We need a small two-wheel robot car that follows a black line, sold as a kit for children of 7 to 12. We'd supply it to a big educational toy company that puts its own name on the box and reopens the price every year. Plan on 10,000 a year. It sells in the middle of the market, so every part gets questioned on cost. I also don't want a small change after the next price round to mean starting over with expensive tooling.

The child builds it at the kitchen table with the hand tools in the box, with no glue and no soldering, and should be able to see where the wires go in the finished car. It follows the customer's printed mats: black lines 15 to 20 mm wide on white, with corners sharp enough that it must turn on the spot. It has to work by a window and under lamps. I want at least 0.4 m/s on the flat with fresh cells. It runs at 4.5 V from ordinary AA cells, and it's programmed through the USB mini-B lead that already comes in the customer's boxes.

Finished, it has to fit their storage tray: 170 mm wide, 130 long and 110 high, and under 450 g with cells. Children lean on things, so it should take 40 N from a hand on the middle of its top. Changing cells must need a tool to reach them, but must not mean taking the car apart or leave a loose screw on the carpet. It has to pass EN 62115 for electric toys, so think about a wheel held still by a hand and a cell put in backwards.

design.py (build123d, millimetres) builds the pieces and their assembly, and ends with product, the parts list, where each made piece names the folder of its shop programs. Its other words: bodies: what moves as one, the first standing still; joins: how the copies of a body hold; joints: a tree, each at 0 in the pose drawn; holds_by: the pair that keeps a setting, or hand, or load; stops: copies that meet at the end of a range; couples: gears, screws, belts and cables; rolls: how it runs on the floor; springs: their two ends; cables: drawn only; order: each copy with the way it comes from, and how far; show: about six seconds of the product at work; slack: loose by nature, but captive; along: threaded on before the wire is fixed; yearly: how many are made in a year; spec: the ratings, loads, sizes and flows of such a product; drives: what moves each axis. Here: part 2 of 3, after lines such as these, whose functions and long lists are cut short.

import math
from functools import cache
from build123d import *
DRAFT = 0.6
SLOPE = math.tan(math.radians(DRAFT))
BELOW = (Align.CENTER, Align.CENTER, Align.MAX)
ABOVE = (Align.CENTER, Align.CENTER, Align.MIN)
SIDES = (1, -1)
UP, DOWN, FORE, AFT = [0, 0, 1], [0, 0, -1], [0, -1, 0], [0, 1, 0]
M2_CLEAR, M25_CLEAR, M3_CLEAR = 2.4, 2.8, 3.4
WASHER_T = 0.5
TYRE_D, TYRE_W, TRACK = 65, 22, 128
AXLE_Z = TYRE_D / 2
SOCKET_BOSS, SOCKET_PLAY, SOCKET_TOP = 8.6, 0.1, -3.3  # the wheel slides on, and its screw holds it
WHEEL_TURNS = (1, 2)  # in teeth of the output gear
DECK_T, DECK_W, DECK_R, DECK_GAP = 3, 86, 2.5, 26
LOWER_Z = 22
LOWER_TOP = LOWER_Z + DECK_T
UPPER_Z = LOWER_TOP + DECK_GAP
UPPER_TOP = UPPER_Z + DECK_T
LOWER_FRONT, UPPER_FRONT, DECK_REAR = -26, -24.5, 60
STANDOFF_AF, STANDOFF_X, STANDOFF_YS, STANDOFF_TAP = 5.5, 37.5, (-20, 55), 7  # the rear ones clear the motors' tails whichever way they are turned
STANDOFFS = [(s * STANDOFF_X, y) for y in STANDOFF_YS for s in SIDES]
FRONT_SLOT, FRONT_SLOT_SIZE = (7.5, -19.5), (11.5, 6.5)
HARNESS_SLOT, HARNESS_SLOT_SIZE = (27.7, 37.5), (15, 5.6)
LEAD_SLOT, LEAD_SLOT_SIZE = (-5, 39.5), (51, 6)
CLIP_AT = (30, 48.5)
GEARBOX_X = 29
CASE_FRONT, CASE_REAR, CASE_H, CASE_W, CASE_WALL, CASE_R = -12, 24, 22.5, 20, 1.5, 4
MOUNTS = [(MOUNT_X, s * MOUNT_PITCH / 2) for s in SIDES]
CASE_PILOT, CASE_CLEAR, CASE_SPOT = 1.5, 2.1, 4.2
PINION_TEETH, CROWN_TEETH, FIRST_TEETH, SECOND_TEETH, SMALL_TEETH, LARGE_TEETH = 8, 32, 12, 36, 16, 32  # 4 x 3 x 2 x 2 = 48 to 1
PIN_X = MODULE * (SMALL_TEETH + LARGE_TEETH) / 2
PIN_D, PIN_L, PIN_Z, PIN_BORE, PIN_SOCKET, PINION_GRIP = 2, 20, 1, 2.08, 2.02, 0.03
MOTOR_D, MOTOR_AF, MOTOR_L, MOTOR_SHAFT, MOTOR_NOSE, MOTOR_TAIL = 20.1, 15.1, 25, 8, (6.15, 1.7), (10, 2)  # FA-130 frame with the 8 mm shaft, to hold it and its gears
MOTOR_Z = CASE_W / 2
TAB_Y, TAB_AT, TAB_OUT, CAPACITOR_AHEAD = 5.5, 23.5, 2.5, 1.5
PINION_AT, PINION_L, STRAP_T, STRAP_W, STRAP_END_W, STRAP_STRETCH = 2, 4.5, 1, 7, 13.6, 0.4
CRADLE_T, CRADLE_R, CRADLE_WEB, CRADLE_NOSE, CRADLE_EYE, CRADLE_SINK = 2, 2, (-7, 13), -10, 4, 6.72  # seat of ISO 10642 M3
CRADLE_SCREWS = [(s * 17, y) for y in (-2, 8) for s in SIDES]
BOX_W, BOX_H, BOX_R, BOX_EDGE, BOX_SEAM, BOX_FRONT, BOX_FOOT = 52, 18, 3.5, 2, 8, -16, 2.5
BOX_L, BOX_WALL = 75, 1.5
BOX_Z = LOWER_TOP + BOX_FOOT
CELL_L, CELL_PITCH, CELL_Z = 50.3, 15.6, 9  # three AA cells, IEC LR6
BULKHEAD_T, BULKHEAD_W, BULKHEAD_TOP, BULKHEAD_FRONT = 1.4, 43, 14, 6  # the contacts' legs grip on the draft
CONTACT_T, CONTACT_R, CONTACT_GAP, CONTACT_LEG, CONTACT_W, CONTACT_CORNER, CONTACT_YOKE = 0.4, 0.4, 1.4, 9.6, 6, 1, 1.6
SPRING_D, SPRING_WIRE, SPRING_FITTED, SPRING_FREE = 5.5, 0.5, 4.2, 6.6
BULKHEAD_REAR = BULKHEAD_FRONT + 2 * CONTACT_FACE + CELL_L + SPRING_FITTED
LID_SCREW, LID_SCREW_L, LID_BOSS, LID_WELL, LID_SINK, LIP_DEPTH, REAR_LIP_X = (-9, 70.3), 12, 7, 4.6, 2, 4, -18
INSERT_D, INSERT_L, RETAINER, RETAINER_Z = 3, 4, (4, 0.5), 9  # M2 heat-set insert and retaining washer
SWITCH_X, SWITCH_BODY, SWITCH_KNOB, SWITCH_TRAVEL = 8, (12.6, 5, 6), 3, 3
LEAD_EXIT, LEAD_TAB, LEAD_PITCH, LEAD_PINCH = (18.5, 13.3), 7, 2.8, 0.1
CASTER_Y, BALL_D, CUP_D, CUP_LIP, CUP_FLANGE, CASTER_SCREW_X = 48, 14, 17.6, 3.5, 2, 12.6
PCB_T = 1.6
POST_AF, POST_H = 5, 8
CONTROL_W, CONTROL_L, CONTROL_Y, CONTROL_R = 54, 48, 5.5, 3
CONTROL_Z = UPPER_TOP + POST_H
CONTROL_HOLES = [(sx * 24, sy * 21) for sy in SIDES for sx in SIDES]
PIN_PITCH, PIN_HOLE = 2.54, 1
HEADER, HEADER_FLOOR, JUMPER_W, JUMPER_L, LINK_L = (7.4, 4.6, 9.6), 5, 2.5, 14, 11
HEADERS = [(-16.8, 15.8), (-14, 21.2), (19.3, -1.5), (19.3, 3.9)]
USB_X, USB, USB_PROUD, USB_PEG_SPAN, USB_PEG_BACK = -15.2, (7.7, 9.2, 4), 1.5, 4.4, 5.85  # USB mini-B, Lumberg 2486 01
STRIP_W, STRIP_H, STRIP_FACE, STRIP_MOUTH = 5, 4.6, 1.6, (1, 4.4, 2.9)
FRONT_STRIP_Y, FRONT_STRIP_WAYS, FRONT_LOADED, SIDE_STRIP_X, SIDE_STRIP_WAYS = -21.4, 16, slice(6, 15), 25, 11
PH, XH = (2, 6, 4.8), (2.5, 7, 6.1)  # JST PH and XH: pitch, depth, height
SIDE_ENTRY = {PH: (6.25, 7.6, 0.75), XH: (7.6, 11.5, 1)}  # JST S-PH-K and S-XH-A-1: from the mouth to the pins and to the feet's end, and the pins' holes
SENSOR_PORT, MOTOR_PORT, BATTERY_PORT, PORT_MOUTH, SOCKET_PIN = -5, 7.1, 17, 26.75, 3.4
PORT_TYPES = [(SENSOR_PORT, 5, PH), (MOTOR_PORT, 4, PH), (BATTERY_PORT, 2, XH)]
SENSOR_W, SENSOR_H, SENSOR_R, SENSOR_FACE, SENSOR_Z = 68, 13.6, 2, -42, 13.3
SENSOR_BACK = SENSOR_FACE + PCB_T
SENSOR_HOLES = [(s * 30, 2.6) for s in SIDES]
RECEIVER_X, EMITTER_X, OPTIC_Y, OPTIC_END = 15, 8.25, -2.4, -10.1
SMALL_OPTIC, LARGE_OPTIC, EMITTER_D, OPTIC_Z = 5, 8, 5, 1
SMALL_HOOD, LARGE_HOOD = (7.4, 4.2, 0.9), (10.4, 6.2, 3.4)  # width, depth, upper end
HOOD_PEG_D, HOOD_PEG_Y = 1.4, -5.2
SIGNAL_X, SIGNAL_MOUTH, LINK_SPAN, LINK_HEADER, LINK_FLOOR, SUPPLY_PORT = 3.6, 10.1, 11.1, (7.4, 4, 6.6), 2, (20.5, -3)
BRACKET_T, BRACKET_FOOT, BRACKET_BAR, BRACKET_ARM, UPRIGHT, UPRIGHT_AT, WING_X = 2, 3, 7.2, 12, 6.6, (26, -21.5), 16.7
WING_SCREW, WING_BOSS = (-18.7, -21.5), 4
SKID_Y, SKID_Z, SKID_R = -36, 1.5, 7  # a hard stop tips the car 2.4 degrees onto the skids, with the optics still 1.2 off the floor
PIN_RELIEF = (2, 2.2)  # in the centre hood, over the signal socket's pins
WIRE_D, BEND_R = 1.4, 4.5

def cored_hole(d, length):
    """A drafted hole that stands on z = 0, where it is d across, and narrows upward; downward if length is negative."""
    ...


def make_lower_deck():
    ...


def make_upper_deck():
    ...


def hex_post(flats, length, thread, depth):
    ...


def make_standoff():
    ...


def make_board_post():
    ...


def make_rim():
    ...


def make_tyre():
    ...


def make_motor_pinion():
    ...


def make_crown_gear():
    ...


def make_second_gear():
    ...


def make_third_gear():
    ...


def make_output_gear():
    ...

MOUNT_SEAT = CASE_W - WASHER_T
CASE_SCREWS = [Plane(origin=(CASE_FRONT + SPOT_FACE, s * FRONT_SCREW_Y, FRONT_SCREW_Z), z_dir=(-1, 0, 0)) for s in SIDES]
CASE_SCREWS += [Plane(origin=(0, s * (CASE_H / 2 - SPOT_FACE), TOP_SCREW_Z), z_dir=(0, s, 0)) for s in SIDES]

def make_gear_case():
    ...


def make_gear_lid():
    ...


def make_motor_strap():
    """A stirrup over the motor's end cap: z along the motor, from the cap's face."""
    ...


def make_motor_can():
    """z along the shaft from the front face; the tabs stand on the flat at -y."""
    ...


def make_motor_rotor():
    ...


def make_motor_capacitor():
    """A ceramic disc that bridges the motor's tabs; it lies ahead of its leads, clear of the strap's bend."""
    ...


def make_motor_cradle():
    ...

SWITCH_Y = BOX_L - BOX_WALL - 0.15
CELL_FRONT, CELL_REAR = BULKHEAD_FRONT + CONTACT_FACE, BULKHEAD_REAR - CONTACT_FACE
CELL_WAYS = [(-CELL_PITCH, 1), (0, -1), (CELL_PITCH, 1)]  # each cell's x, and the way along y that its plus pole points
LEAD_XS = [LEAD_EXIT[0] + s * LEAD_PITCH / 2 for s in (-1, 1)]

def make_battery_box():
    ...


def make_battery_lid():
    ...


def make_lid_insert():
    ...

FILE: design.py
def make_lid_retainer():
    with BuildPart() as retainer:
        Cylinder(RETAINER[0] / 2, RETAINER[1], align=ABOVE)
        Hole(0.98)
    return retainer.part


def contact_clip(width):
    """A strip folded over a bulkhead, whose top edge is the origin."""
    with BuildPart() as clip:
        with BuildSketch(Plane.YZ):
            with Locations((0, -CONTACT_LEG)):
                RectangleRounded(CONTACT_GAP + 2 * CONTACT_T, 2 * (CONTACT_LEG + CONTACT_T), CONTACT_R + CONTACT_T)
                RectangleRounded(CONTACT_GAP, 2 * CONTACT_LEG, CONTACT_R, mode=Mode.SUBTRACT)
        extrude(amount=width / 2, both=True)
        split(bisect_by=Plane.XY.offset(-CONTACT_LEG))
        fillet(clip.edges().filter_by(Axis.Y).group_by(Axis.Z)[0], CONTACT_CORNER)
    return clip.part


def make_bridge_contact():
    """Two clips on one yoke; one of the box's key ribs stands between them."""
    with BuildPart() as bridge:
        add(contact_clip(CELL_PITCH + CONTACT_W))
        with BuildSketch(Plane.XZ) as notch:
            with Locations((0, -CONTACT_YOKE)):
                Rectangle(CELL_PITCH - CONTACT_W, CONTACT_LEG, align=(Align.CENTER, Align.MAX))
            fillet(notch.vertices().group_by(Axis.Y)[-1], CONTACT_R)
        extrude(amount=CONTACT_GAP, both=True, mode=Mode.SUBTRACT)
        fillet([e for e in bridge.edges().filter_by(Axis.Y).group_by(Axis.Z)[0] if abs(e.center().X) < CELL_PITCH / 2], CONTACT_CORNER)
    return bridge.part


def make_end_contact():
    return contact_clip(CONTACT_W)


def make_contact_spring():
    with BuildPart() as spring:
        Cylinder(SPRING_D / 2, SPRING_FITTED, align=ABOVE)
        Hole(SPRING_D / 2 - SPRING_WIRE)
    return spring.part


def make_cell():
    with BuildPart() as cell:
        Cylinder(7.15, CELL_L - 1.2, align=ABOVE)
        chamfer(cell.edges().filter_by(GeomType.CIRCLE), 0.45)
        Cylinder(2.55, CELL_L, align=ABOVE)
    return cell.part


def make_switch_body():
    """The face with the slider lies on y = 0; the solder lugs stand up."""
    with BuildPart() as switch:
        Box(*SWITCH_BODY, align=(Align.CENTER, Align.MAX, Align.CENTER))
        Box(SWITCH_KNOB + SWITCH_TRAVEL, 2, SWITCH_KNOB + 0.1, mode=Mode.SUBTRACT)
        with Locations((0, -1.6, 0)):
            Box(SWITCH_KNOB + SWITCH_TRAVEL + 2.2, 1.6, SWITCH_KNOB + 1.1, mode=Mode.SUBTRACT)
        with Locations(*[(x, -3.8, SWITCH_BODY[2] / 2) for x in (-2.5, 2.5)]):
            Box(0.4, 1.4, 2.2, align=ABOVE)
    return switch.part


def make_switch_slider():
    with BuildPart() as slider:
        with Locations((0, -1.6, 0)):
            Box(SWITCH_KNOB + 2, 1.5, SWITCH_KNOB + 1)
            Box(SWITCH_KNOB, 5.5, SWITCH_KNOB, align=(Align.CENTER, Align.MIN, Align.CENTER))
    return slider.part


# ---------------------------------------------------------------- caster

CUP_BORE = BALL_D + 0.4


def make_caster_cup():
    r, top = BALL_D / 2, LOWER_Z
    with BuildPart() as cup:
        with BuildSketch(Plane.XY.offset(top)):
            Circle(CUP_D / 2 + 1)
            SlotCenterToCenter(2 * CASTER_SCREW_X, 7)
        extrude(amount=-CUP_FLANGE, taper=2)
        with BuildSketch(Plane.XZ):
            Polygon((0, CUP_LIP), (r + 0.5, CUP_LIP), (CUP_D / 2 - 0.2, r - 1), (CUP_D / 2, top - CUP_FLANGE), (0, top - CUP_FLANGE), align=None)
        revolve(axis=Axis.Z)
        with Locations(*[(s * CASTER_SCREW_X, 0, top - CUP_FLANGE) for s in SIDES]):
            Cone(2.2, 2.35, 6.5, align=BELOW)
        with BuildSketch(Plane.XZ):
            Polygon((0, CUP_LIP), (r - 0.7, CUP_LIP), (r - 0.7, CUP_LIP + 0.15), (r - 0.15, CUP_LIP + 1.1), (CUP_BORE / 2, r - 1), (CUP_BORE / 2 + (top - r + 1) * SLOPE, top), (0, top), align=None)
        revolve(axis=Axis.Z, mode=Mode.SUBTRACT)
        with Locations(*[(s * CASTER_SCREW_X, 0, top) for s in SIDES]):
            cored_hole(1.8, -7.3)
    return cup.part


def make_caster_seat():
    """A plug that fills the cup above the ball, and bears on it with a shallow cone."""
    r, top, outer = BALL_D / 2, LOWER_Z, CUP_BORE / 2 - 0.05
    apex = r + (r + 0.03) / math.cos(math.radians(25))
    low = apex - 5.5 * math.tan(math.radians(25))
    with BuildPart() as seat:
        with BuildSketch(Plane.XZ):
            Polygon((0, apex), (5.5, low), (outer - 0.4, low), (outer, low + 0.4), (outer + 0.1, top), (outer - 1.4, top), (outer - 1.5, low + 1.7), (0, apex + 1.7), align=None)
        revolve(axis=Axis.Z)
    return seat.part


# ---------------------------------------------------------------- boards and what stands on them

def row(count, pitch, middle=0.0):
    return [middle + (k - (count - 1) / 2) * pitch for k in range(count)]


HEADER_PINS = [(x, y) for middle, y in HEADERS for x in row(2, PIN_PITCH, middle)]
FRONT_PINS = [(x, FRONT_STRIP_Y) for x in row(FRONT_STRIP_WAYS, PIN_PITCH)[FRONT_LOADED]]
SIDE_PINS = [[(s * SIDE_STRIP_X, y) for y in row(SIDE_STRIP_WAYS, PIN_PITCH)] for s in SIDES]
OPTICS = [-RECEIVER_X, -EMITTER_X, 0, EMITTER_X, RECEIVER_X]
OPTIC_PINS = [(x, OPTIC_Y) for middle in OPTICS for x in row(2, PIN_PITCH, middle)]
HOOD_PEGS = [(x, HOOD_PEG_Y) for x in OPTICS[::2]]
PORT_PINS = [[(x, PORT_MOUTH - SIDE_ENTRY[series][0]) for x in row(ways, series[0], middle)] for middle, ways, series in PORT_TYPES]
USB_AT = (USB_X, USB_PEG_BACK - USB_PROUD - CONTROL_L / 2)
SIGNAL_PINS = [(x, SIGNAL_MOUTH - SIDE_ENTRY[XH][0]) for x in row(3, XH[0], SIGNAL_X)]
SUPPLY_PINS = [(x, SUPPLY_PORT[1]) for x in row(2, PH[0], SUPPLY_PORT[0])]


def make_controller():
    with BuildPart() as board:
        with BuildSketch():
            RectangleRounded(CONTROL_W, CONTROL_L, CONTROL_R)
            with Locations(*CONTROL_HOLES):
                Circle(M25_CLEAR / 2, mode=Mode.SUBTRACT)
            with Locations(*HEADER_PINS, *FRONT_PINS, *SIDE_PINS[0], *SIDE_PINS[1], *[(x, USB_AT[1]) for x in row(2, USB_PEG_SPAN, USB_X)]):
                Circle(PIN_HOLE / 2, mode=Mode.SUBTRACT)
            for pins, (_, _, series) in zip(PORT_PINS, PORT_TYPES):
                with Locations(*pins):
                    Circle(SIDE_ENTRY[series][2] / 2, mode=Mode.SUBTRACT)
        extrude(amount=PCB_T)
    return board.part


def make_sensor_board():
    with BuildPart() as board:
        with BuildSketch():
            RectangleRounded(SENSOR_W, SENSOR_H, SENSOR_R)
            with Locations(*SENSOR_HOLES):
                Circle(1.6, mode=Mode.SUBTRACT)
            with Locations(*OPTIC_PINS):
                Circle(PIN_HOLE / 2, mode=Mode.SUBTRACT)
            for pins, series in ((SUPPLY_PINS, PH), (SIGNAL_PINS, XH)):
                with Locations(*pins):
                    Circle(SIDE_ENTRY[series][2] / 2, mode=Mode.SUBTRACT)
            with Locations(*HOOD_PEGS):
                Circle(HOOD_PEG_D / 2 + 0.05, mode=Mode.SUBTRACT)
        extrude(amount=PCB_T)
    return board.part


def pin_header(size, floor):
    """A shrouded two-way header, open at the top, with its contact pins."""
    with BuildPart() as header:
        Box(*size, align=ABOVE)
        fillet(header.edges().filter_by(Axis.Z), 0.3)
        with Locations((0, 0, floor)):
            Box(PIN_PITCH + JUMPER_W + 0.04, JUMPER_W + 0.04, size[2], align=ABOVE, mode=Mode.SUBTRACT)
        with Locations(*[(x, 0, floor) for x in row(2, PIN_PITCH)]):
            Cylinder(0.35, size[2] - floor - 0.5, align=ABOVE)
    return header.part


def make_patch_header():
    with BuildPart() as header:
        add(pin_header(HEADER, HEADER_FLOOR))
        with Locations(*[(x, -HEADER[1] / 2, 0) for x in row(2, 2.8)]):
            Box(0.5, 1, 5, align=ABOVE, mode=Mode.SUBTRACT)
        with Locations(*[(x, 0, 0) for x in row(2, PIN_PITCH)]):
            Cylinder(0.4, PCB_T + 1, align=BELOW)
    return header.part


def make_link_header():
    return pin_header(LINK_HEADER, LINK_FLOOR)


def jumper(length):
    with BuildPart() as plug:
        Box(JUMPER_W, JUMPER_W, length, align=ABOVE)
        chamfer(plug.edges(), 0.15)
        Cylinder(0.34, 5, align=ABOVE, mode=Mode.SUBTRACT)
        with Locations((0, 0, length)):
            Cylinder(WIRE_D / 2 + 0.1, 2, align=BELOW, mode=Mode.SUBTRACT)
    return plug.part


def make_patch_plug():
    return jumper(JUMPER_L)


def make_link_plug():
    return jumper(LINK_L)


def socket_width(ways, series):
    return (ways - 1) * series[0] + 2 * series[0] - 0.1


def socket(ways, series):
    """A keyed socket's housing that lies on z = 0, with its mouth at y = 0, facing +y."""
    width, (pitch, depth, height) = socket_width(ways, series), series
    with BuildPart() as housing:
        Box(width, depth, height, align=(Align.CENTER, Align.MAX, Align.MIN))
        with Locations((0, 0, height / 2)):
            Box(width - 1.2, 2 * (depth - 1.5), height - 1.4, mode=Mode.SUBTRACT)
        with Locations(*[(x, 0, height) for x in row(2, (ways - 1) * pitch * 0.7)]):
            Box(0.9, depth, 2, mode=Mode.SUBTRACT)
    return housing.part


def port_socket(ways, series):
    """A side-entry socket whose pins bend down through the board, between two feet."""
    (pitch, depth, height), (pins, end, hole) = series, SIDE_ENTRY[series]
    with BuildPart() as port:
        add(socket(ways, series))
        with Locations(*[(s * (socket_width(ways, series) - hole) / 2, -depth) for s in SIDES]):
            Box(hole, end - depth, height / 2, align=(Align.CENTER, Align.MAX, Align.MIN))
        with Locations(*[(x, -pins, height / 2) for x in row(ways, pitch)]):
            Cylinder(hole * 0.35, height / 2 + SOCKET_PIN, align=BELOW)
            Box(hole * 0.8, 2 * (pins - depth) + hole * 0.4, hole * 0.8, align=ABOVE)
    return port.part


def make_supply_socket():
    """A top-entry socket: its pins leave its back."""
    with BuildPart() as port:
        add(socket(2, PH))
        with Locations(*[(x, -PH[1], PH[2] / 2) for x in row(2, PH[0])]):
            Cylinder(SIDE_ENTRY[PH][2] * 0.35, PCB_T + 1, rotation=(90, 0, 0), align=ABOVE)
    return port.part


PLUG_OUT = 3


def plug(ways, series):
    width, (pitch, depth, height) = socket_width(ways, series), series
    with BuildPart() as housing:
        with Locations((0, 0, height / 2)):
            Box(width - 1.18, depth - 1.5, height - 1.38, align=(Align.CENTER, Align.MAX, Align.CENTER))
            Box(width - 0.2, PLUG_OUT, height - 0.6, align=(Align.CENTER, Align.MIN, Align.CENTER))
        with Locations(*[(x, 0, height - 0.8) for x in row(2, (ways - 1) * pitch * 0.7)]):  # key ribs
            Box(0.7, depth / 2 - 0.2, 0.5, align=(Align.CENTER, Align.MAX, Align.MIN))
        with Locations(*[(x, PLUG_OUT, height / 2) for x in row(ways, pitch)]):
            Cylinder(WIRE_D / 2 + 0.1, 4, rotation=(90, 0, 0), mode=Mode.SUBTRACT)
    return housing.part


def socket_strip(ways, loaded=slice(None)):
    """A side-entry socket strip that hangs under z = 0; add-on pins go into its slots from -y."""
    with BuildPart() as strip:
        with Locations((0, -STRIP_FACE)):
            Box(ways * PIN_PITCH + 0.4, STRIP_W, STRIP_H, align=(Align.CENTER, Align.MIN, Align.MAX))
        with Locations(*[(x, -STRIP_FACE, -0.4) for x in row(ways, PIN_PITCH)]):
            Box(*STRIP_MOUTH, align=(Align.CENTER, Align.MIN, Align.MAX), mode=Mode.SUBTRACT)
        with Locations(*[(x, 0, 0) for x in row(ways, PIN_PITCH)[loaded]]):
            Cylinder(0.4, PCB_T - 0.3, align=ABOVE)
    return strip.part


def make_usb_socket():
    """Its mouth lies on y = 0 and faces -y."""
    w, length, h = USB
    mouth = [(w / 2, h), (w / 2, h * 0.45), (w / 2 - 0.7, h * 0.25), (w / 2 - 0.7, 0)]
    with BuildPart() as usb:
        with BuildSketch(Plane.XZ) as shell:
            Polygon(*mouth, *[(-x, z) for x, z in mouth[::-1]], align=None)
            fillet(shell.vertices().group_by(Axis.Y)[-1], 0.7)
        extrude(amount=length, dir=(0, 1, 0))
        with BuildSketch(Plane.XZ):
            inner = [(x - 0.45, min(max(z, 0.45), h - 0.45)) for x, z in mouth]
            Polygon(*inner, *[(-x, z) for x, z in inner[::-1]], align=None)
        extrude(amount=6, dir=(0, 1, 0), mode=Mode.SUBTRACT)
        with Locations((0, 1, h * 0.62)):
            Box(5, 5.5, 1, align=(Align.CENTER, Align.MIN, Align.CENTER))
        with Locations(*[(s * 2.2, y, h) for s in SIDES for y in (2, 7)]):
            Box(0.8, 1.4, 0.6, mode=Mode.SUBTRACT)
        with Locations(*[(x, USB_PEG_BACK) for x in row(2, USB_PEG_SPAN)]):
            Cylinder(0.4, 0.9, align=BELOW)
    return usb.part


def optic(d):
    """A lamp or receiver that lies along the board with its lens toward the floor (-y); its leads bend into the board at the origin."""
    r, axis, top = d / 2, OPTIC_Z + d / 2, 0.4
    with BuildPart() as body:
        with Locations((0, top + r, axis)):
            Cylinder(r, top + r + OPTIC_Y - OPTIC_END, rotation=(90, 0, 0), align=ABOVE)
        fillet(body.edges().filter_by(GeomType.CIRCLE).sort_by(Axis.Y)[-1], r - 0.05)
        fillet(body.edges().filter_by(GeomType.CIRCLE).sort_by(Axis.Y)[0], r * 0.7)
        with Locations(*[(x, 0, -PCB_T - 0.8) for x in row(2, PIN_PITCH)]):
            Cylinder(0.4, PCB_T + 0.8 + axis, align=ABOVE)
    return body.part


def hood(size, d):
    """A shade round one receiver, open toward the floor; the origin lies between the receiver's leads."""
    width, depth, end = size
    top, bottom = end - OPTIC_Y + 0.8, OPTIC_END - OPTIC_Y
    with BuildPart() as shade:
        with BuildSketch():
            with Locations((0, (top + bottom) / 2)):
                RectangleRounded(width, top - bottom, 0.8)
        extrude(amount=depth, taper=DRAFT)
        fillet(shade.edges().group_by(Axis.Z)[-1], 0.35)
        with BuildSketch(Plane.XY.offset(depth + 0.5)):
            SlotCenterPoint((0, bottom), (0, 0.4), d + 0.25)
        extrude(amount=OPTIC_Z - depth - 0.5, taper=DRAFT, mode=Mode.SUBTRACT)
        with Locations((0, HOOD_PEG_Y - OPTIC_Y, 0)):
            Cone(HOOD_PEG_D / 2 - 0.15, HOOD_PEG_D / 2, PCB_T - 0.2, align=BELOW)
        with Locations(*[(x, 0) for x in row(2, PIN_PITCH)]):
            Hole(PIN_HOLE / 2)
    return shade.part


def make_side_hood():
    return hood(SMALL_HOOD, SMALL_OPTIC)


def make_centre_hood():
    with BuildPart() as shade:
        add(hood(LARGE_HOOD, LARGE_OPTIC))
        with Locations(*[(x, y - OPTIC_Y) for x, y in SIGNAL_PINS[:2]]):
            cored_hole(*PIN_RELIEF)
    return shade.part


BRACKET_PARTING = SENSOR_Z - SENSOR_H / 2
BRACKET_SCREWS = [(x, SENSOR_Z + y) for x, y in SENSOR_HOLES]


def bracket_wall(x, y, width, length, top, corner=0.0, foot=BRACKET_FOOT):
    """A member of the bracket, drafted both ways from the parting."""
    with BuildPart() as wall:
        for z in (top, foot):
            if z != BRACKET_PARTING:
                less = 2 * abs(z - BRACKET_PARTING) * SLOPE
                for level, shrink in ((BRACKET_PARTING, 0), (z, less)):
                    with BuildSketch(Plane.XY.offset(level)), Locations((x, y)):
                        RectangleRounded(width - shrink, length - shrink, corner) if corner else Rectangle(width - shrink, length - shrink)
                loft(ruled=True)
    return wall.part


def bracket_skid(x):
    """A rounded skid under an arm of the bracket."""
    with BuildPart() as skid:
        add(bracket_wall(x, SKID_Y, BRACKET_T, 2 * SKID_R, BRACKET_PARTING, foot=SKID_Z - 0.1))
        with Locations((x, SKID_Y, SKID_Z + SKID_R)):
            Cylinder(SKID_R, 2 * BRACKET_T, rotation=(0, 90, 0), mode=Mode.INTERSECT)
        split(bisect_by=Plane.XY.offset(BRACKET_FOOT), keep=Keep.BOTTOM)
    return skid.part


def make_sensor_bracket():
    (post_x, post_y), plate_y = UPRIGHT_AT, SENSOR_BACK + BRACKET_T / 2
    ear_in = post_x - 0.6
    with BuildPart() as bracket:
        add(bracket_wall(0, plate_y, 2 * post_x + 3, BRACKET_T, BRACKET_BAR))
        for s in SIDES:
            add(bracket_wall(s * (ear_in + SENSOR_W / 2) / 2, plate_y, SENSOR_W / 2 - ear_in, BRACKET_T, SENSOR_Z + SENSOR_H / 2 - 0.2, foot=BRACKET_PARTING))
            add(bracket_wall(s * post_x, (plate_y + post_y) / 2, BRACKET_T, post_y - plate_y, BRACKET_ARM))
            add(bracket_skid(s * post_x))
            add(bracket_wall(s * post_x, post_y, UPRIGHT, UPRIGHT, LOWER_Z, 1.4))
            add(bracket_wall(s * (post_x + WING_X) / 2, post_y - 0.5, post_x - WING_X, BRACKET_T, LOWER_Z))
        add(bracket_wall(*WING_SCREW, WING_BOSS, WING_BOSS, LOWER_Z, 1.4))
        with Locations((*WING_SCREW, LOWER_Z)):
            cored_hole(CASE_PILOT, -6)
        with Locations(*[(s * post_x, post_y, LOWER_Z) for s in SIDES]):
            cored_hole(2.5, -7.5)
        with Locations(*[(s * post_x, post_y, BRACKET_FOOT) for s in SIDES]):
            Cone(1.8, 1.6, LOWER_Z - 9 - BRACKET_FOOT, align=ABOVE, mode=Mode.SUBTRACT)
        with Locations(*[(x, plate_y, z) for x, z in BRACKET_SCREWS]):
            Cylinder(1.6, 2 * BRACKET_T, rotation=(90, 0, 0), mode=Mode.SUBTRACT)
    return bracket.part


CLIP_REACH, CLIP_BORE, CLIP_T, CLIP_MOUTH = 8, 3.2, 0.8, 1.1


def make_cable_clip():
    """An open clip with its foot on z = 0 and its body toward -z, with its loop along y and its mouth toward -x."""
    with BuildPart() as clip:
        with BuildSketch(Plane.XZ):
            with Locations((-CLIP_REACH, -CLIP_BORE / 2 - CLIP_T)):
                Circle(CLIP_BORE / 2 + CLIP_T)
            with Locations((-CLIP_REACH, 0)):
                Rectangle(CLIP_REACH + 2.8, 2 * CLIP_T, align=(Align.MIN, Align.MAX))
            with Locations((-CLIP_REACH, -CLIP_BORE / 2 - CLIP_T)):
                Circle(CLIP_BORE / 2, mode=Mode.SUBTRACT)
                Rectangle(CLIP_BORE, CLIP_MOUTH, align=(Align.MAX, Align.CENTER), mode=Mode.SUBTRACT)
        extrude(amount=2.5, both=True)
        Hole(M2_CLEAR / 2)
    return clip.part


# ---------------------------------------------------------------- standard parts

def pan_screw(d, length, head, height, point=0.0):
    """A pan head with a cross recess; point: the length of a tapping screw's cone."""
    with BuildPart() as screw:
        with BuildSketch(Plane.XZ):
            with BuildLine():
                tip = [(d * 0.1, -length), (d / 2, point - length)] if point else [(d * 0.38, -length), (d / 2, d * 0.12 - length)]
                Polyline((head * 0.28, height), (0, height), (0, -length), *tip, (d / 2, 0), (head / 2, 0), (head / 2, height * 0.42))
                TangentArc((head / 2, height * 0.42), (head * 0.28, height), tangent=(0, 1))
            make_face()
        revolve(axis=Axis.Z)
        for plane in (Plane.XZ, Plane.YZ):
            with BuildSketch(plane):
                Polygon((-head * 0.1, height * 0.3), (head * 0.1, height * 0.3), (head * 0.3, height + 0.1), (-head * 0.3, height + 0.1), align=None)
            extrude(amount=head * 0.06, both=True, mode=Mode.SUBTRACT)
    return screw.part


def machine_screw(d, length):
    return pan_screw(d, length, *{2: (4, 1.6), 2.5: (5, 2.1), 3: (5.6, 2.4)}[d])


def tapping_screw(d, length):
    return pan_screw(d, length, 1.9 * d, 0.83 * d, 0.8 * d)


def lock_nut(d, flats, height, collar):
    """ISO 10511: a hexagon with a collar that holds the nylon ring."""
    with BuildPart() as part:
        add(hex_post(flats, height, d, height))
        with Locations((0, 0, height)):
            Cone(flats / 2 - 0.15, flats * 0.4, collar, align=ABOVE)
        Hole(d / 2)
    return part.part


def make_cradle_screw():
    """ISO 10642 M3 x 10."""
    with BuildPart() as screw:
        with BuildSketch(Plane.XZ):
            Polygon((0, 0), (0, -10), (1.2, -10), (1.5, -9.7), (1.5, 1.5 - CRADLE_SINK / 2), (CRADLE_SINK / 2, 0), align=None)
        revolve(axis=Axis.Z)
        with BuildSketch():
            RegularPolygon(1, 6, major_radius=False)
        extrude(amount=-1.1, mode=Mode.SUBTRACT)
    return screw.part


def make_washer():
    with BuildPart() as washer:
        Cylinder(3.5, WASHER_T, align=ABOVE)
        Hole(1.6)
    return washer.part


def make_gear_pin():
    with BuildPart() as pin:
        Cylinder(PIN_D / 2, PIN_L, align=ABOVE)
        chamfer(pin.edges().filter_by(GeomType.CIRCLE), 0.2)
    return pin.part


def make_ball():
    with BuildPart() as ball:
        Sphere(BALL_D / 2)
    return ball.part


# ---------------------------------------------------------------- places

FLIP = Rot(180, 0, 0)
DRIVES = [Plane(origin=(s * GEARBOX_X, 0, AXLE_Z), x_dir=(0, 1, 0), z_dir=(s, 0, 0)).location for s in SIDES]
WHEELS = [drive * Rot(0, 0, turn * 360 / LARGE_TEETH) for drive, turn in zip(DRIVES, WHEEL_TURNS)]
MOTORS = [drive * Plane(origin=(CASE_REAR, 0, MOTOR_Z), x_dir=(0, -1, 0), z_dir=(-1, 0, 0)).location for drive in DRIVES]
BOX = Pos(0, BOX_FRONT, BOX_Z)
CONTROL = Pos(0, CONTROL_Y, CONTROL_Z)
CONTROL_TOP = CONTROL * Pos(0, 0, PCB_T)
PORTS = [CONTROL * Pos(x, PORT_MOUTH, 0) * Rot(0, 180, 0) for x, _, _ in PORT_TYPES]
SENSOR = Pos(0, SENSOR_BACK, SENSOR_Z) * Rot(90, 0, 0)
SIGNAL = SENSOR * Pos(SIGNAL_X, SIGNAL_MOUTH, 0) * Rot(0, 180, 0)
SUPPLY = SENSOR * Pos(SUPPLY_PORT[0], SUPPLY_PORT[1] - PH[2] / 2, -PH[1]) * Rot(-90, 0, 0)
LINKS = [Pos(SIGNAL_X + s * LINK_SPAN, SENSOR_BACK + LINK_HEADER[1] / 2, SENSOR_Z + SENSOR_H / 2 + 0.6 - LINK_HEADER[2]) for s in (-1, 1)]
CELLS = [BOX * Pos(x, CELL_FRONT if way > 0 else CELL_REAR, CELL_Z) * Rot(-way * 90, 0, 0) for x, way in CELL_WAYS]

if __name__ == "__main__":
    tyre, rim, case, gear_lid, strap = make_tyre(), make_rim(), make_gear_case(), make_gear_lid(), make_motor_strap()
    pinion, crown, second, third, output = make_motor_pinion(), make_crown_gear(), make_second_gear(), make_third_gear(), make_output_gear()
    can, rotor, capacitor, pin = make_motor_can(), make_motor_rotor(), make_motor_capacitor(), make_gear_pin()
    standoff, post, washer, cell, spring = make_standoff(), make_board_post(), make_washer(), make_cell(), make_contact_spring()
    bridge, end_contact, header, patch_plug, link_header, link_plug = make_bridge_contact(), make_end_contact(), make_patch_header(), make_patch_plug(), make_link_header(), make_link_plug()
    side_strip, side_hood, receiver, emitter = socket_strip(SIDE_STRIP_WAYS), make_side_hood(), optic(SMALL_OPTIC), optic(EMITTER_D)
    deck_screw, motor_screw, cradle_screw, board_screw, sensor_screw = machine_screw(3, 8), machine_screw(3, 22), make_cradle_screw(), machine_screw(2.5, 6), machine_screw(3, 8)
    case_screw, small_screw, caster_screw, mount_screw, nut = tapping_screw(1.9, 6), tapping_screw(1.9, 8), tapping_screw(2.2, 9.5), tapping_screw(2.9, 9.5), lock_nut(3, 5.5, 2.4, 1.6)
    front = [SENSOR * Pos(x, OPTIC_Y, PCB_T) for x in OPTICS]
    under = lambda x, y: Pos(x, y, LOWER_Z) * FLIP
    deck_faces = [under(x, y) for x, y in STANDOFFS] + [Pos(x, y, UPPER_TOP) for x, y in STANDOFFS]
    mount_seats = [drive * Pos(x, y, MOUNT_SEAT) for drive in DRIVES for x, y in MOUNTS]
    assembly = Compound(children=[
        Pos(0, 0, LOWER_Z) * make_lower_deck(),  # Lower deck-1
        Pos(0, 0, UPPER_Z) * make_upper_deck(),  # Upper deck-1
        *[Pos(x, y, LOWER_TOP) * standoff for x, y in STANDOFFS],  # Standoff
        *[face * washer for face in deck_faces + [under(x, y) for x, y in CRADLE_SCREWS] + mount_seats],  # Washer
        *[face * Pos(0, 0, WASHER_T) * deck_screw for face in deck_faces],  # Deck screw
        Location() * make_motor_cradle(),  # Motor cradle-1
        *[Pos(x, y, LOWER_TOP + CRADLE_T) * cradle_screw for x, y in CRADLE_SCREWS],  # Cradle screw
        *[under(x, y) * Pos(0, 0, WASHER_T) * nut for x, y in CRADLE_SCREWS],  # Cradle nut
        *[drive * gear_lid for drive in DRIVES],  # Gear lid
        *[drive * case for drive in DRIVES],  # Gear case
        *[drive * seat.location * case_screw for drive in DRIVES for seat in CASE_SCREWS],  # Case screw
        *[seat * Pos(0, 0, WASHER_T) * motor_screw for seat in mount_seats],  # Motor screw
        *[drive * Pos(PIN_X, 0, PIN_Z) * pin for drive in DRIVES],  # Gear pin
        *[drive * Pos(PIN_X, 0, 0) * crown for drive in DRIVES],  # Crown gear
        *[drive * second for drive in DRIVES],  # Second gear
        *[drive * Pos(PIN_X, 0, 0) * third for drive in DRIVES],  # Third gear
        *[wheel * output for wheel in WHEELS],  # Output gear
        *[motor * can for motor in MOTORS],  # Motor can
        *[motor * rotor for motor in MOTORS],  # Motor rotor
        *[motor * Pos(0, 0, PINION_AT) * pinion for motor in MOTORS],  # Motor pinion
        *[motor * Pos(0, -MOTOR_AF / 2 - 0.7, -TAB_AT) * capacitor for motor in MOTORS],  # Motor capacitor
        *[motor * Pos(0, 0, -MOTOR_L) * FLIP * Rot(0, 0, 90) * strap for motor in MOTORS],  # Motor strap
        *[wheel * Pos(0, 0, TRACK / 2 - GEARBOX_X) * rim for wheel in WHEELS],  # Rim
        *[wheel * Pos(0, 0, TRACK / 2 - GEARBOX_X) * Rot(turn, 0, 0) * tyre for wheel, turn in zip(WHEELS, (0, 180))],  # Tyre
        *[wheel * Pos(0, 0, TRACK / 2 - GEARBOX_X + SOCKET_TOP) * small_screw for wheel in WHEELS],  # Wheel screw
        Pos(0, CASTER_Y, 0) * make_caster_cup(),  # Caster cup-1

        Pos(0, CASTER_Y, 0) * make_caster_seat(),  # Caster seat-1
        Pos(0, CASTER_Y, BALL_D / 2) * make_ball(),  # Caster ball-1
        *[Pos(s * CASTER_SCREW_X, CASTER_Y, LOWER_TOP) * caster_screw for s in SIDES],  # Caster screw
        BOX * make_battery_box(),  # Battery box-1
        BOX * make_battery_lid(),  # Battery lid-1
        BOX * Pos(*LID_SCREW, BOX_H - LID_SINK) * machine_screw(2, LID_SCREW_L),  # Lid screw-1
        BOX * Pos(*LID_SCREW, RETAINER_Z) * make_lid_retainer(),  # Lid retainer-1
        BOX * Pos(*LID_SCREW, BOX_SEAM) * make_lid_insert(),  # Lid insert-1
        *[BOX * Pos(s * CELL_PITCH / 2, y, BULKHEAD_TOP) * bridge for s, y in ((-1, BULKHEAD_FRONT), (1, BULKHEAD_REAR))],  # Bridge contact
        *[BOX * Pos(s * CELL_PITCH, y, BULKHEAD_TOP) * end_contact for s, y in ((1, BULKHEAD_FRONT), (-1, BULKHEAD_REAR))],  # End contact
        *[place * spring for place in CELLS],  # Contact spring
        *[place * Pos(0, 0, SPRING_FITTED) * cell for place in CELLS],  # Cell
        BOX * Pos(SWITCH_X, SWITCH_Y, BOX_SEAM) * make_switch_body(),  # Switch body-1
        BOX * Pos(SWITCH_X + SWITCH_TRAVEL / 2, SWITCH_Y, BOX_SEAM) * make_switch_slider(),  # Switch slider-1
        *[Pos(x, CONTROL_Y + y, UPPER_TOP) * post for x, y in CONTROL_HOLES],  # Board post
        *[Pos(x, CONTROL_Y + y, UPPER_Z) * FLIP * board_screw for x, y in CONTROL_HOLES],  # Board screw
        *[CONTROL_TOP * Pos(x, y) * board_screw for x, y in CONTROL_HOLES],  # Board screw
        CONTROL * make_controller(),  # Controller-1
        *[CONTROL_TOP * Pos(x, y) * header for x, y in HEADERS],  # Patch header
        *[CONTROL_TOP * Pos(x, y, HEADER_FLOOR) * patch_plug for x, y in HEADER_PINS],  # Patch plug
        CONTROL_TOP * Pos(USB_X, -CONTROL_L / 2 - USB_PROUD) * make_usb_socket(),  # USB socket-1
        CONTROL * Pos(0, FRONT_STRIP_Y) * socket_strip(FRONT_STRIP_WAYS, FRONT_LOADED),  # Front strip-1
        *[CONTROL * Pos(s * SIDE_STRIP_X, 0) * Rot(0, 0, s * 90) * side_strip for s in SIDES],  # Side strip
        PORTS[0] * port_socket(5, PH),  # Sensor socket-1
        PORTS[0] * plug(5, PH),  # Sensor plug-1
        PORTS[1] * port_socket(4, PH),  # Motor socket-1
        PORTS[1] * plug(4, PH),  # Motor plug-1
        PORTS[2] * port_socket(2, XH),  # Battery socket-1
        PORTS[2] * plug(2, XH),  # Battery plug-1
        Pos(*CLIP_AT, UPPER_TOP) * FLIP * make_cable_clip(),  # Cable clip-1
        Pos(*CLIP_AT, UPPER_TOP + 2 * CLIP_T) * machine_screw(2, 8),  # Clip screw-1
        Pos(*CLIP_AT, UPPER_Z) * FLIP * lock_nut(2, 4, 1.6, 0.6),  # Clip nut-1
        Location() * make_sensor_bracket(),  # Sensor bracket-1
        *[Pos(s * UPRIGHT_AT[0], UPRIGHT_AT[1], LOWER_TOP) * mount_screw for s in SIDES],  # Bracket screw
        Pos(*WING_SCREW, LOWER_TOP) * small_screw,  # Wing screw-1
        SENSOR * make_sensor_board(),  # Sensor board-1
        *[SENSOR * Pos(x, y, PCB_T) * sensor_screw for x, y in SENSOR_HOLES],  # Sensor screw
        *[SENSOR * Pos(x, y, -BRACKET_T + 0.07) * FLIP * nut for x, y in SENSOR_HOLES],  # Sensor nut
        *[front[k] * side_hood for k in (0, 4)],  # Side hood
        front[2] * make_centre_hood(),  # Centre hood-1
        *[front[k] * receiver for k in (0, 4)],  # Side receiver
        front[2] * optic(LARGE_OPTIC),  # Centre receiver-1
        *[front[k] * emitter for k in (1, 3)],  # Emitter
        SIGNAL * port_socket(3, XH),  # Signal socket-1
        SIGNAL * plug(3, XH),  # Signal plug-1
        SUPPLY * make_supply_socket(),  # Supply socket-1
        SUPPLY * plug(2, PH),  # Supply plug-1
        *[link * link_header for link in LINKS],  # Link header
        *[link * Pos(x, 0, LINK_FLOOR) * link_plug for link in LINKS for x in row(2, PIN_PITCH)],  # Link plug
    ])


# ---------------------------------------------------------------- wiring

def point(place, x=0.0, y=0.0, z=0.0):
    return (place * Pos(x, y, z)).position


def run(*corners, radius=BEND_R):
    """Places and directions along straight runs between corners, each rounded to radius."""
    corners = [Vector(c) for c in corners]
    ways = [(b - a).normalized() for a, b in zip(corners, corners[1:])]
    stations = [(corners[0], ways[0])]
    for corner, a, b in zip(corners[1:], ways, ways[1:]):
        half = math.radians(a.get_angle(b)) / 2
        reach = radius * math.tan(half)
        middle = (corner + (b - a).normalized() * radius * (1 / math.cos(half) - 1), a + b)
        stations += [(corner - a * reach, a), middle, (corner + b * reach, b)] if reach > 2 else [(corner - a * reach, a), (corner + b * reach, b)]
    return stations + [(corners[-1], ways[-1])]


def wire(colour, stations):
    stations = [(Vector(p), Vector(way).normalized()) for p, way in stations]
    stations = [s for s, after in zip(stations, stations[1:] + [None]) if not after or (after[0] - s[0]).length > 0.1]
    return {"d": WIRE_D, "finish": colour + " plastic", "through": [["frame", list(p), list(way)] for p, way in stations]}


def arch(a, b, top, lean=0.0):
    """Up out of a, over, and down into b."""
    return [(a, UP), (((a.X + b.X) / 2 + lean, (a.Y + b.Y) / 2, top), (b.X - a.X, b.Y - a.Y, 0)), (b, DOWN)]


RED, BLACK, YELLOW, ORANGE = "#d8232a", "#1c1c1e", "#f5c211", "#f58220"
PATCH_ENDS = [point(CONTROL_TOP, x, y, HEADER_FLOOR + JUMPER_L - 0.5) for x, y in HEADER_PINS]
LINK_ENDS = [point(link, x, 0, LINK_FLOOR + LINK_L - 0.5) for link in LINKS for x in row(2, PIN_PITCH)]


def plug_ends(place, ways, series):
    return sorted((point(place, x, PLUG_OUT - 0.5, series[2] / 2) for x in row(ways, series[0])), key=lambda p: p.X)


SIGNAL_ENDS, SUPPLY_ENDS = plug_ends(SIGNAL, 3, XH), plug_ends(SUPPLY, 2, PH)
SENSOR_ENDS, MOTOR_ENDS, BATTERY_ENDS = plug_ends(PORTS[0], 5, PH), plug_ends(PORTS[1], 4, PH), plug_ends(PORTS[2], 2, XH)
BELLY_Z, ATTIC_Z, WIRE_PITCH = LOWER_Z - 4, BOX_Z + BOX_H + 2, 1.6
COIL_X, COIL_YS = -6, (42, 52)  # the battery lead's slack
SIGNAL_TOP, LINK_TOP, BOW_X, BOW_TOP, PATCH_LEAN = 34.5, 35.5, 13, 70, 2.5


def sensor_wire(k, colour, start):
    """Wire k of five: from the sensor board under the lower deck, up beside the battery box, and in a bow to the controller."""
    lane, rise, end = FRONT_SLOT[0] + (k - 1) * WIRE_PITCH, HARNESS_SLOT[1] + (2 - k) * WIRE_PITCH, SENSOR_ENDS[k]
    slot, turn = Vector(lane, FRONT_SLOT[1], LOWER_TOP), (lane, rise, BELLY_Z)
    if k < 3:
        front, under = arch(start, slot, SIGNAL_TOP - k * 0.9), [slot, (lane, FRONT_SLOT[1], BELLY_Z)]
    else:  # slantwise from the supply plug, past the end of the bracket's wing
        bend = start.Y + 2.5 + 0.6 * (k - 3)
        under = [start, (start.X, bend, start.Z), (lane, bend + 0.84 * (start.X - lane), start.Z), (lane, FRONT_SLOT[1] + 14, BELLY_Z)]
        front = []
    top = BOW_TOP - k * 1.1
    bow = [((HARNESS_SLOT[0] - 4.6 + k * 0.3, rise + 0.6, top - 4.4), (-1, 0.1, 0.9)), ((BOW_X, rise + 2, top), (-1, 0.1, 0)), ((end.X + 1.5, end.Y + 7.5 - k * 0.4, end.Z + 4.5 - k * 0.5), (-0.45 - k * 0.2, -0.3 - k * 0.2, -1)), (end, FORE)]
    return wire(colour, front + run(*under, turn, (HARNESS_SLOT[0], rise, BELLY_Z), (HARNESS_SLOT[0], rise, UPPER_TOP)) + bow)


def motor_wire(side, k, colour):
    """From a tab of the motor, up beside the battery box, and through the nearer end of the long slot, clear of the box's rails."""
    tab = Vector(side * (GEARBOX_X + MOTOR_Z - MOTOR_AF / 2 - TAB_OUT + 0.4), CASE_REAR + TAB_AT, AXLE_Z + (2 * k - 1) * TAB_Y)
    end, lane = MOTOR_ENDS[k + 1 + side], LEAD_SLOT[1] + 0.2
    x, start = (tab.X, [tab]) if k else (side * (BOX_W / 2 + 1.8), [tab, (side * (BOX_W / 2 + 1.8), tab.Y - 1, tab.Z + 2)])
    if side > 0:
        z = ATTIC_Z + k * WIRE_PITCH / 2
        middle = [(x, tab.Y - (2.5 if k else 4), z), (end.X + 11, lane, z)]
    else:
        z = UPPER_TOP + 1 + k * WIRE_PITCH
        middle = [(x, lane, ATTIC_Z - 1), (x, lane, z), (end.X - 7, lane, z)]
    return wire(colour, run(*start, *middle, (end.X, lane, end.Z), end))


def battery_wire(k, colour, *inside):
    """Out of the back of the battery box, over the upper deck's rear edge, through the clip, and in one flat coil to the plug."""
    out, end, behind, clip_z = (k - 0.5) * WIRE_D, BATTERY_ENDS[k], DECK_REAR + 5, UPPER_TOP + CLIP_T + CLIP_BORE / 2
    clip_x, far, front, rear = CLIP_AT[0] - CLIP_REACH + out, COIL_X - out, COIL_YS[0] - out, COIL_YS[1] + out
    coil = [(clip_x, front, clip_z), (far, front, UPPER_TOP + 1), (far, rear, UPPER_TOP + 1), (end.X, rear, end.Z)]
    return wire(colour, run(*[point(BOX, *p) for p in inside], (LEAD_XS[k], behind, BOX_Z + LEAD_EXIT[1]), (clip_x, behind, clip_z), *coil, end, radius=4.3))


LUG_Y, LUG_Z = SWITCH_Y - 3.8, LEAD_EXIT[1]
CHANNEL_X = BOX_W / 2 - BOX_WALL - 2


def drive_train(name, n):
    """Bodies, joints and meshes of one wheel and its gear motor."""
    drive, out = DRIVES[n - 1], [SIDES[n - 1], 0, 0]
    axle, pin = list(drive.position), list(point(drive, PIN_X))
    bodies = {f"{name} wheel": [f"Output gear-{n}", f"Rim-{n}", f"Tyre-{n}", f"Wheel screw-{n}"], f"{name} third gear": [f"Third gear-{n}"], f"{name} second gear": [f"Second gear-{n}"],
              f"{name} crown gear": [f"Crown gear-{n}"], f"{name} rotor": [f"Motor rotor-{n}", f"Motor pinion-{n}"]}
    lines = [(axle, [1, 0, 0]), (pin, [1, 0, 0]), (axle, [1, 0, 0]), (pin, [1, 0, 0]), (list(MOTORS[n - 1].position), [0, out[0], 0])]
    joints = [{"name": body, "type": "hinge", "on": "frame", "moves": body, "at": at, "axis": axis} for body, (at, axis) in zip(bodies, lines)]
    ratios = (-LARGE_TEETH / SMALL_TEETH, -LARGE_TEETH / SMALL_TEETH, -SECOND_TEETH / FIRST_TEETH, CROWN_TEETH / PINION_TEETH)
    gears = ["Output gear", "Third gear", "Second gear", "Crown gear", "Motor pinion"]
    couples = [{"follows": b, "drive": a, "ratio": ratio, "between": [f"{gb}-{n}", f"{ga}-{n}"]} for a, b, ga, gb, ratio in zip(bodies, list(bodies)[1:], gears, gears[1:], ratios)]
    return bodies, joints, couples


TRAINS = [drive_train("left", 1), drive_train("right", 2)]


def copies(piece, first, last):
    return [f"{piece}-{n}" for n in range(first, last + 1)]


def put(names, way=None, travel=30):
    return {"put": [names] if isinstance(names, str) else names, **({"from": way, "travel": travel} if way else {})}


def gear_motor_steps(n):
    s = SIDES[n - 1]
    out, screws = [s, 0, 0], copies("Case screw", 4 * n - 3, 4 * n)
    return [{"group": f"motor {n}", "steps": [put([f"Motor can-{n}", f"Motor rotor-{n}"]), put(f"Motor pinion-{n}", FORE, 10), put(f"Motor capacitor-{n}", [-s, 0, 0], 10)]},
            {"group": f"gearbox {n}", "steps": [
                put(f"Gear lid-{n}"), *[put(f"{piece}-{n}", out) for piece in ("Gear pin", "Crown gear", "Second gear", "Third gear", "Output gear", "Gear case")],
                put(screws[:2], FORE, 10), put(screws[2], [0, 0, s], 10), put(screws[3], [0, 0, -s], 10)]},
            {"group": f"wheel {n}", "steps": [put(f"Rim-{n}"), put(f"Tyre-{n}", out)]}]


def made(piece, material, finish, **more):
    return {piece: {"folder": piece.lower().replace(" ", "_"), "material": material, "finish": finish, **more}}


def bought(piece, name, finish, grams, material="PA6", **more):
    return {piece: {"bought": name, "finish": finish, "material": material, "grams": grams, **more}}


def tapped(d, pitch, *runs):
    return [{"male": False, "d": d, "pitch": pitch, "from": list(a), "to": list(b)} for a, b in runs]


YELLOW_ABS, BLACK_ABS, WHITE = "#f7c808 plastic", "#1e1e20 plastic", "#f1f0ee plastic"
MOTOR_NAME, SWITCH_NAME = "130-size brushed DC motor 3 to 6 V, 0.2 A, 1.5 A stalled, knurled shaft 2 x 8", "slide switch 30 V 3 A, with detent"

product = {
    "name": "Two-wheel line-following robot car",
    "yearly": 10000,
    "pieces": {
        **made("Lower deck", "PC", "clear"), **made("Upper deck", "PC", "clear"),
        **bought("Standoff", "hexagon spacer M3 x 26, 5.5 across flats, tapped at both ends", "brass", 4.7, "brass", threads=tapped(3, 0.5, ((0, 0, 0), (0, 0, STANDOFF_TAP)), ((0, 0, DECK_GAP), (0, 0, DECK_GAP - STANDOFF_TAP)))),
        **bought("Board post", "hexagon spacer M2.5 x 8, 5 across flats, tapped through", "brass", 1.1, "brass", threads=tapped(2.5, 0.45, ((0, 0, 0), (0, 0, POST_H)))),
        **made("Motor cradle", "steel HC340LA", "blackened steel"),
        **made("Rim", "ABS", YELLOW_ABS), **made("Tyre", "rubber NR", "#262626 rubber"),
        **made("Gear case", "ABS", YELLOW_ABS), **made("Gear lid", "ABS", YELLOW_ABS), **made("Motor strap", "TPU", "clear", flexible=True),
        **made("Motor pinion", "acetal (POM)", WHITE), **made("Crown gear", "acetal (POM)", WHITE), **made("Second gear", "acetal (POM)", WHITE),
        **made("Third gear", "acetal (POM)", WHITE), **made("Output gear", "acetal (POM)", WHITE),
        **made("Caster cup", "acetal (POM)", BLACK_ABS), **made("Caster seat", "acetal (POM)", BLACK_ABS),
        **made("Battery box", "ABS", "clear"), **made("Battery lid", "ABS", "clear"),
        **made("Bridge contact", "brass C260", "nickel", flexible=True), **made("End contact", "brass C260", "nickel", flexible=True), **made("Contact spring", "spring steel", "nickel"),
        **made("Controller", "FR4", "black plastic"), **made("Sensor board", "FR4", "#17558f plastic"),
        **made("Sensor bracket", "PC", "clear"), **made("Side hood", "ABS", BLACK_ABS), **made("Centre hood", "ABS", BLACK_ABS),
        # Deck, motor and board screws have a nylon locking patch, which their standards' names leave out
        "Washer": {"bought": "ISO7089 M3"}, "Deck screw": {"bought": "ISO7045 M3x8"}, "Cradle screw": {"bought": "ISO10642 M3x10"}, "Cradle nut": {"bought": "ISO10511 M3"}, "Motor screw": {"bought": "ISO7045 M3x22"},
        "Board screw": {"bought": "ISO7045 M2.5x6"}, "Sensor screw": {"bought": "ISO7045 M3x8"}, "Sensor nut": {"bought": "ISO10511 M3"}, "Clip screw": {"bought": "ISO7045 M2x8"}, "Clip nut": {"bought": "ISO10511 M2"},
        "Case screw": {"bought": "TAPPING 1.9x6"}, "Caster screw": {"bought": "TAPPING 2.2x9.5"}, "Lid screw": {"bought": "ISO7045 M2x12"}, "Lid insert": {"bought": "INSERT M2x4"},
        "Bracket screw": {"bought": "TAPPING 2.9x9.5"}, "Wing screw": {"bought": "TAPPING 1.9x8"}, "Wheel screw": {"bought": "TAPPING 1.9x8"},
        "Gear pin": {"bought": "ISO2338 2x20"}, "Caster ball": {"bought": "BALL 14"}, "Cell": {"bought": "CELL AA", "grams": 23},
        **bought("Motor can", MOTOR_NAME, "zinc steel", 12, "steel"), **bought("Motor rotor", MOTOR_NAME, "steel", 5, "steel"),
        **bought("Motor capacitor", "ceramic disc capacitor 100 nF 50 V", "#c8843c plastic", 0.1, "ceramic"),
        **bought("Switch body", SWITCH_NAME, "black plastic", 1.2), **bought("Switch slider", SWITCH_NAME, "black plastic", 0.2),
        **bought("Patch header", "shrouded pin header 2-way 2.54 mm, 3 A", WHITE, 0.4), **bought("Patch plug", "crimp plug 1-way 2.54 mm, 14 long, 3 A", BLACK_ABS, 0.15),
        **bought("Link header", "shrouded side-entry pin header 2-way 2.54 mm, 3 A, surface-mount with two soldered tabs", WHITE, 0.3), **bought("Link plug", "crimp plug 1-way 2.54 mm, 11 long, 3 A", BLACK_ABS, 0.12),
        **bought("USB socket", "USB mini-B socket, Lumberg 2486 01", "nickel", 0.9, "brass"),
        **bought("Front strip", "side-entry socket strip 16-way 2.54 mm, 9 contacts loaded", BLACK_ABS, 1.2), **bought("Side strip", "side-entry socket strip 11-way 2.54 mm", BLACK_ABS, 0.9),
        **bought("Sensor socket", "JST S5B-PH-K side-entry socket 5-way, 2 A", WHITE, 0.4), **bought("Sensor plug", "JST PH plug 5-way, 2 A", WHITE, 0.3),
        **bought("Motor socket", "JST S4B-PH-K side-entry socket 4-way, 2 A", WHITE, 0.35), **bought("Motor plug", "JST PH plug 4-way, 2 A", WHITE, 0.25),
        **bought("Battery socket", "JST S2B-XH-A-1 side-entry socket 2-way, 3 A", WHITE, 0.35), **bought("Battery plug", "JST XH plug 2-way, 3 A", WHITE, 0.25),
        **bought("Signal socket", "JST S3B-XH-A-1 side-entry socket 3-way, 3 A", WHITE, 0.4), **bought("Signal plug", "JST XH plug 3-way, 3 A", WHITE, 0.3),
        **bought("Supply socket", "JST B2B-PH-K top-entry socket 2-way, 2 A", WHITE, 0.2), **bought("Supply plug", "JST PH plug 2-way, 2 A", WHITE, 0.15),
        **bought("Lid retainer", "nylon retaining washer for M2, 4 x 0.5", WHITE, 0.01),
        **bought("Cable clip", "open nylon cable clip 3.2 mm", "clear", 0.15),
        **bought("Side receiver", "infrared phototransistor 940 nm, 5 mm, 120 degrees, right-angle leads", "#0c0c0e plastic", 0.25, "epoxy"),
        **bought("Centre receiver", "infrared phototransistor 940 nm, 8 mm, 120 degrees, right-angle leads", "#0c0c0e plastic", 0.6, "epoxy"),
        **bought("Emitter", "infrared LED 940 nm, 5 mm, 120 degrees, 100 mA 0.15 W, right-angle leads", "clear", 0.3, "epoxy"),
    },
    "bodies": {"frame": ["Lower deck-1"], **TRAINS[0][0], **TRAINS[1][0], "caster ball": ["Caster ball-1"], "switch": ["Switch slider-1"]},
    "joins": [
        *[[f"{a}-{n}", f"{b}-{n}", how] for n in (1, 2) for a, b, how in (
            ("Tyre", "Rim", "press"), ("Motor pinion", "Motor rotor", "press"),
            ("Motor capacitor", "Motor can", "solder"), ("Motor strap", "Gear case", "snap"), ("Motor strap", "Gear lid", "snap"))],
        ["Battery lid-1", "Battery box-1", "snap"], ["Battery lid-1", "Upper deck-1", "snap"], ["Lid insert-1", "Battery box-1", "press"], ["Lid retainer-1", "Lid screw-1", "press"],
        *[[contact, "Battery box-1", "clamp"] for contact in copies("Bridge contact", 1, 2) + copies("End contact", 1, 2)],
        *[[f"Contact spring-{n}", contact, "solder"] for n, contact in enumerate(("Bridge contact-1", "Bridge contact-2", "End contact-1"), 1)],
        *[[part, "Controller-1", "solder"] for part in (*copies("Patch header", 1, 4), "USB socket-1", "Front strip-1", *copies("Side strip", 1, 2), "Sensor socket-1", "Motor socket-1", "Battery socket-1")],
        *[[part, "Sensor board-1", "solder"] for part in (*copies("Side receiver", 1, 2), "Centre receiver-1", *copies("Emitter", 1, 2), "Signal socket-1", "Supply socket-1", *copies("Link header", 1, 2))],
        *[[f"{port} plug-1", f"{port} socket-1", "press"] for port in ("Sensor", "Motor", "Battery", "Signal", "Supply")],
        *[[f"{kind} plug-{n}", f"{kind} header-{(n + 1) // 2}", "press"] for kind, count in (("Patch", 8), ("Link", 4)) for n in range(1, count + 1)],
    ],
    "joints": [*TRAINS[0][1], *TRAINS[1][1],
               {"name": "caster ball", "type": "ball", "on": "frame", "moves": "caster ball", "at": [0, CASTER_Y, BALL_D / 2], "axis": UP, "slack": True},
               {"name": "switch", "type": "slide", "on": "frame", "moves": "switch", "at": list(point(BOX, SWITCH_X, SWITCH_Y, BOX_SEAM)), "axis": [1, 0, 0], "range": [-SWITCH_TRAVEL, 0],
                "holds_by": ["Switch slider-1", "Switch body-1"]}],
    "stops": [{"joint": "switch", "at": at, "between": ["Switch slider-1", "Switch body-1"]} for at in (-SWITCH_TRAVEL, 0)],
    "couples": [*TRAINS[0][2], *TRAINS[1][2]],
    # At 4.5 V each wheel runs at 135 rpm under 0.012 N m, slows to 113 rpm under its rated 0.02 N m, and stalls at 0.06 N m.
    "drives": [{"joint": f"{name} wheel", "by": [f"Motor can-{n}", f"Motor rotor-{n}"], "rated": 0.02, "peak": 0.06, "speed": 810} for n, name in ((1, "left"), (2, "right"))],
    "rolls": {"along": FORE, "wheels": [["left wheel", "Tyre-1"], ["right wheel", "Tyre-2"]]},
    "springs": [{"copy": f"Contact spring-{n}", "from": ["frame", list(point(place))], "to": ["frame", list(point(place, z=SPRING_FITTED))]} for n, place in enumerate(CELLS, 1)],
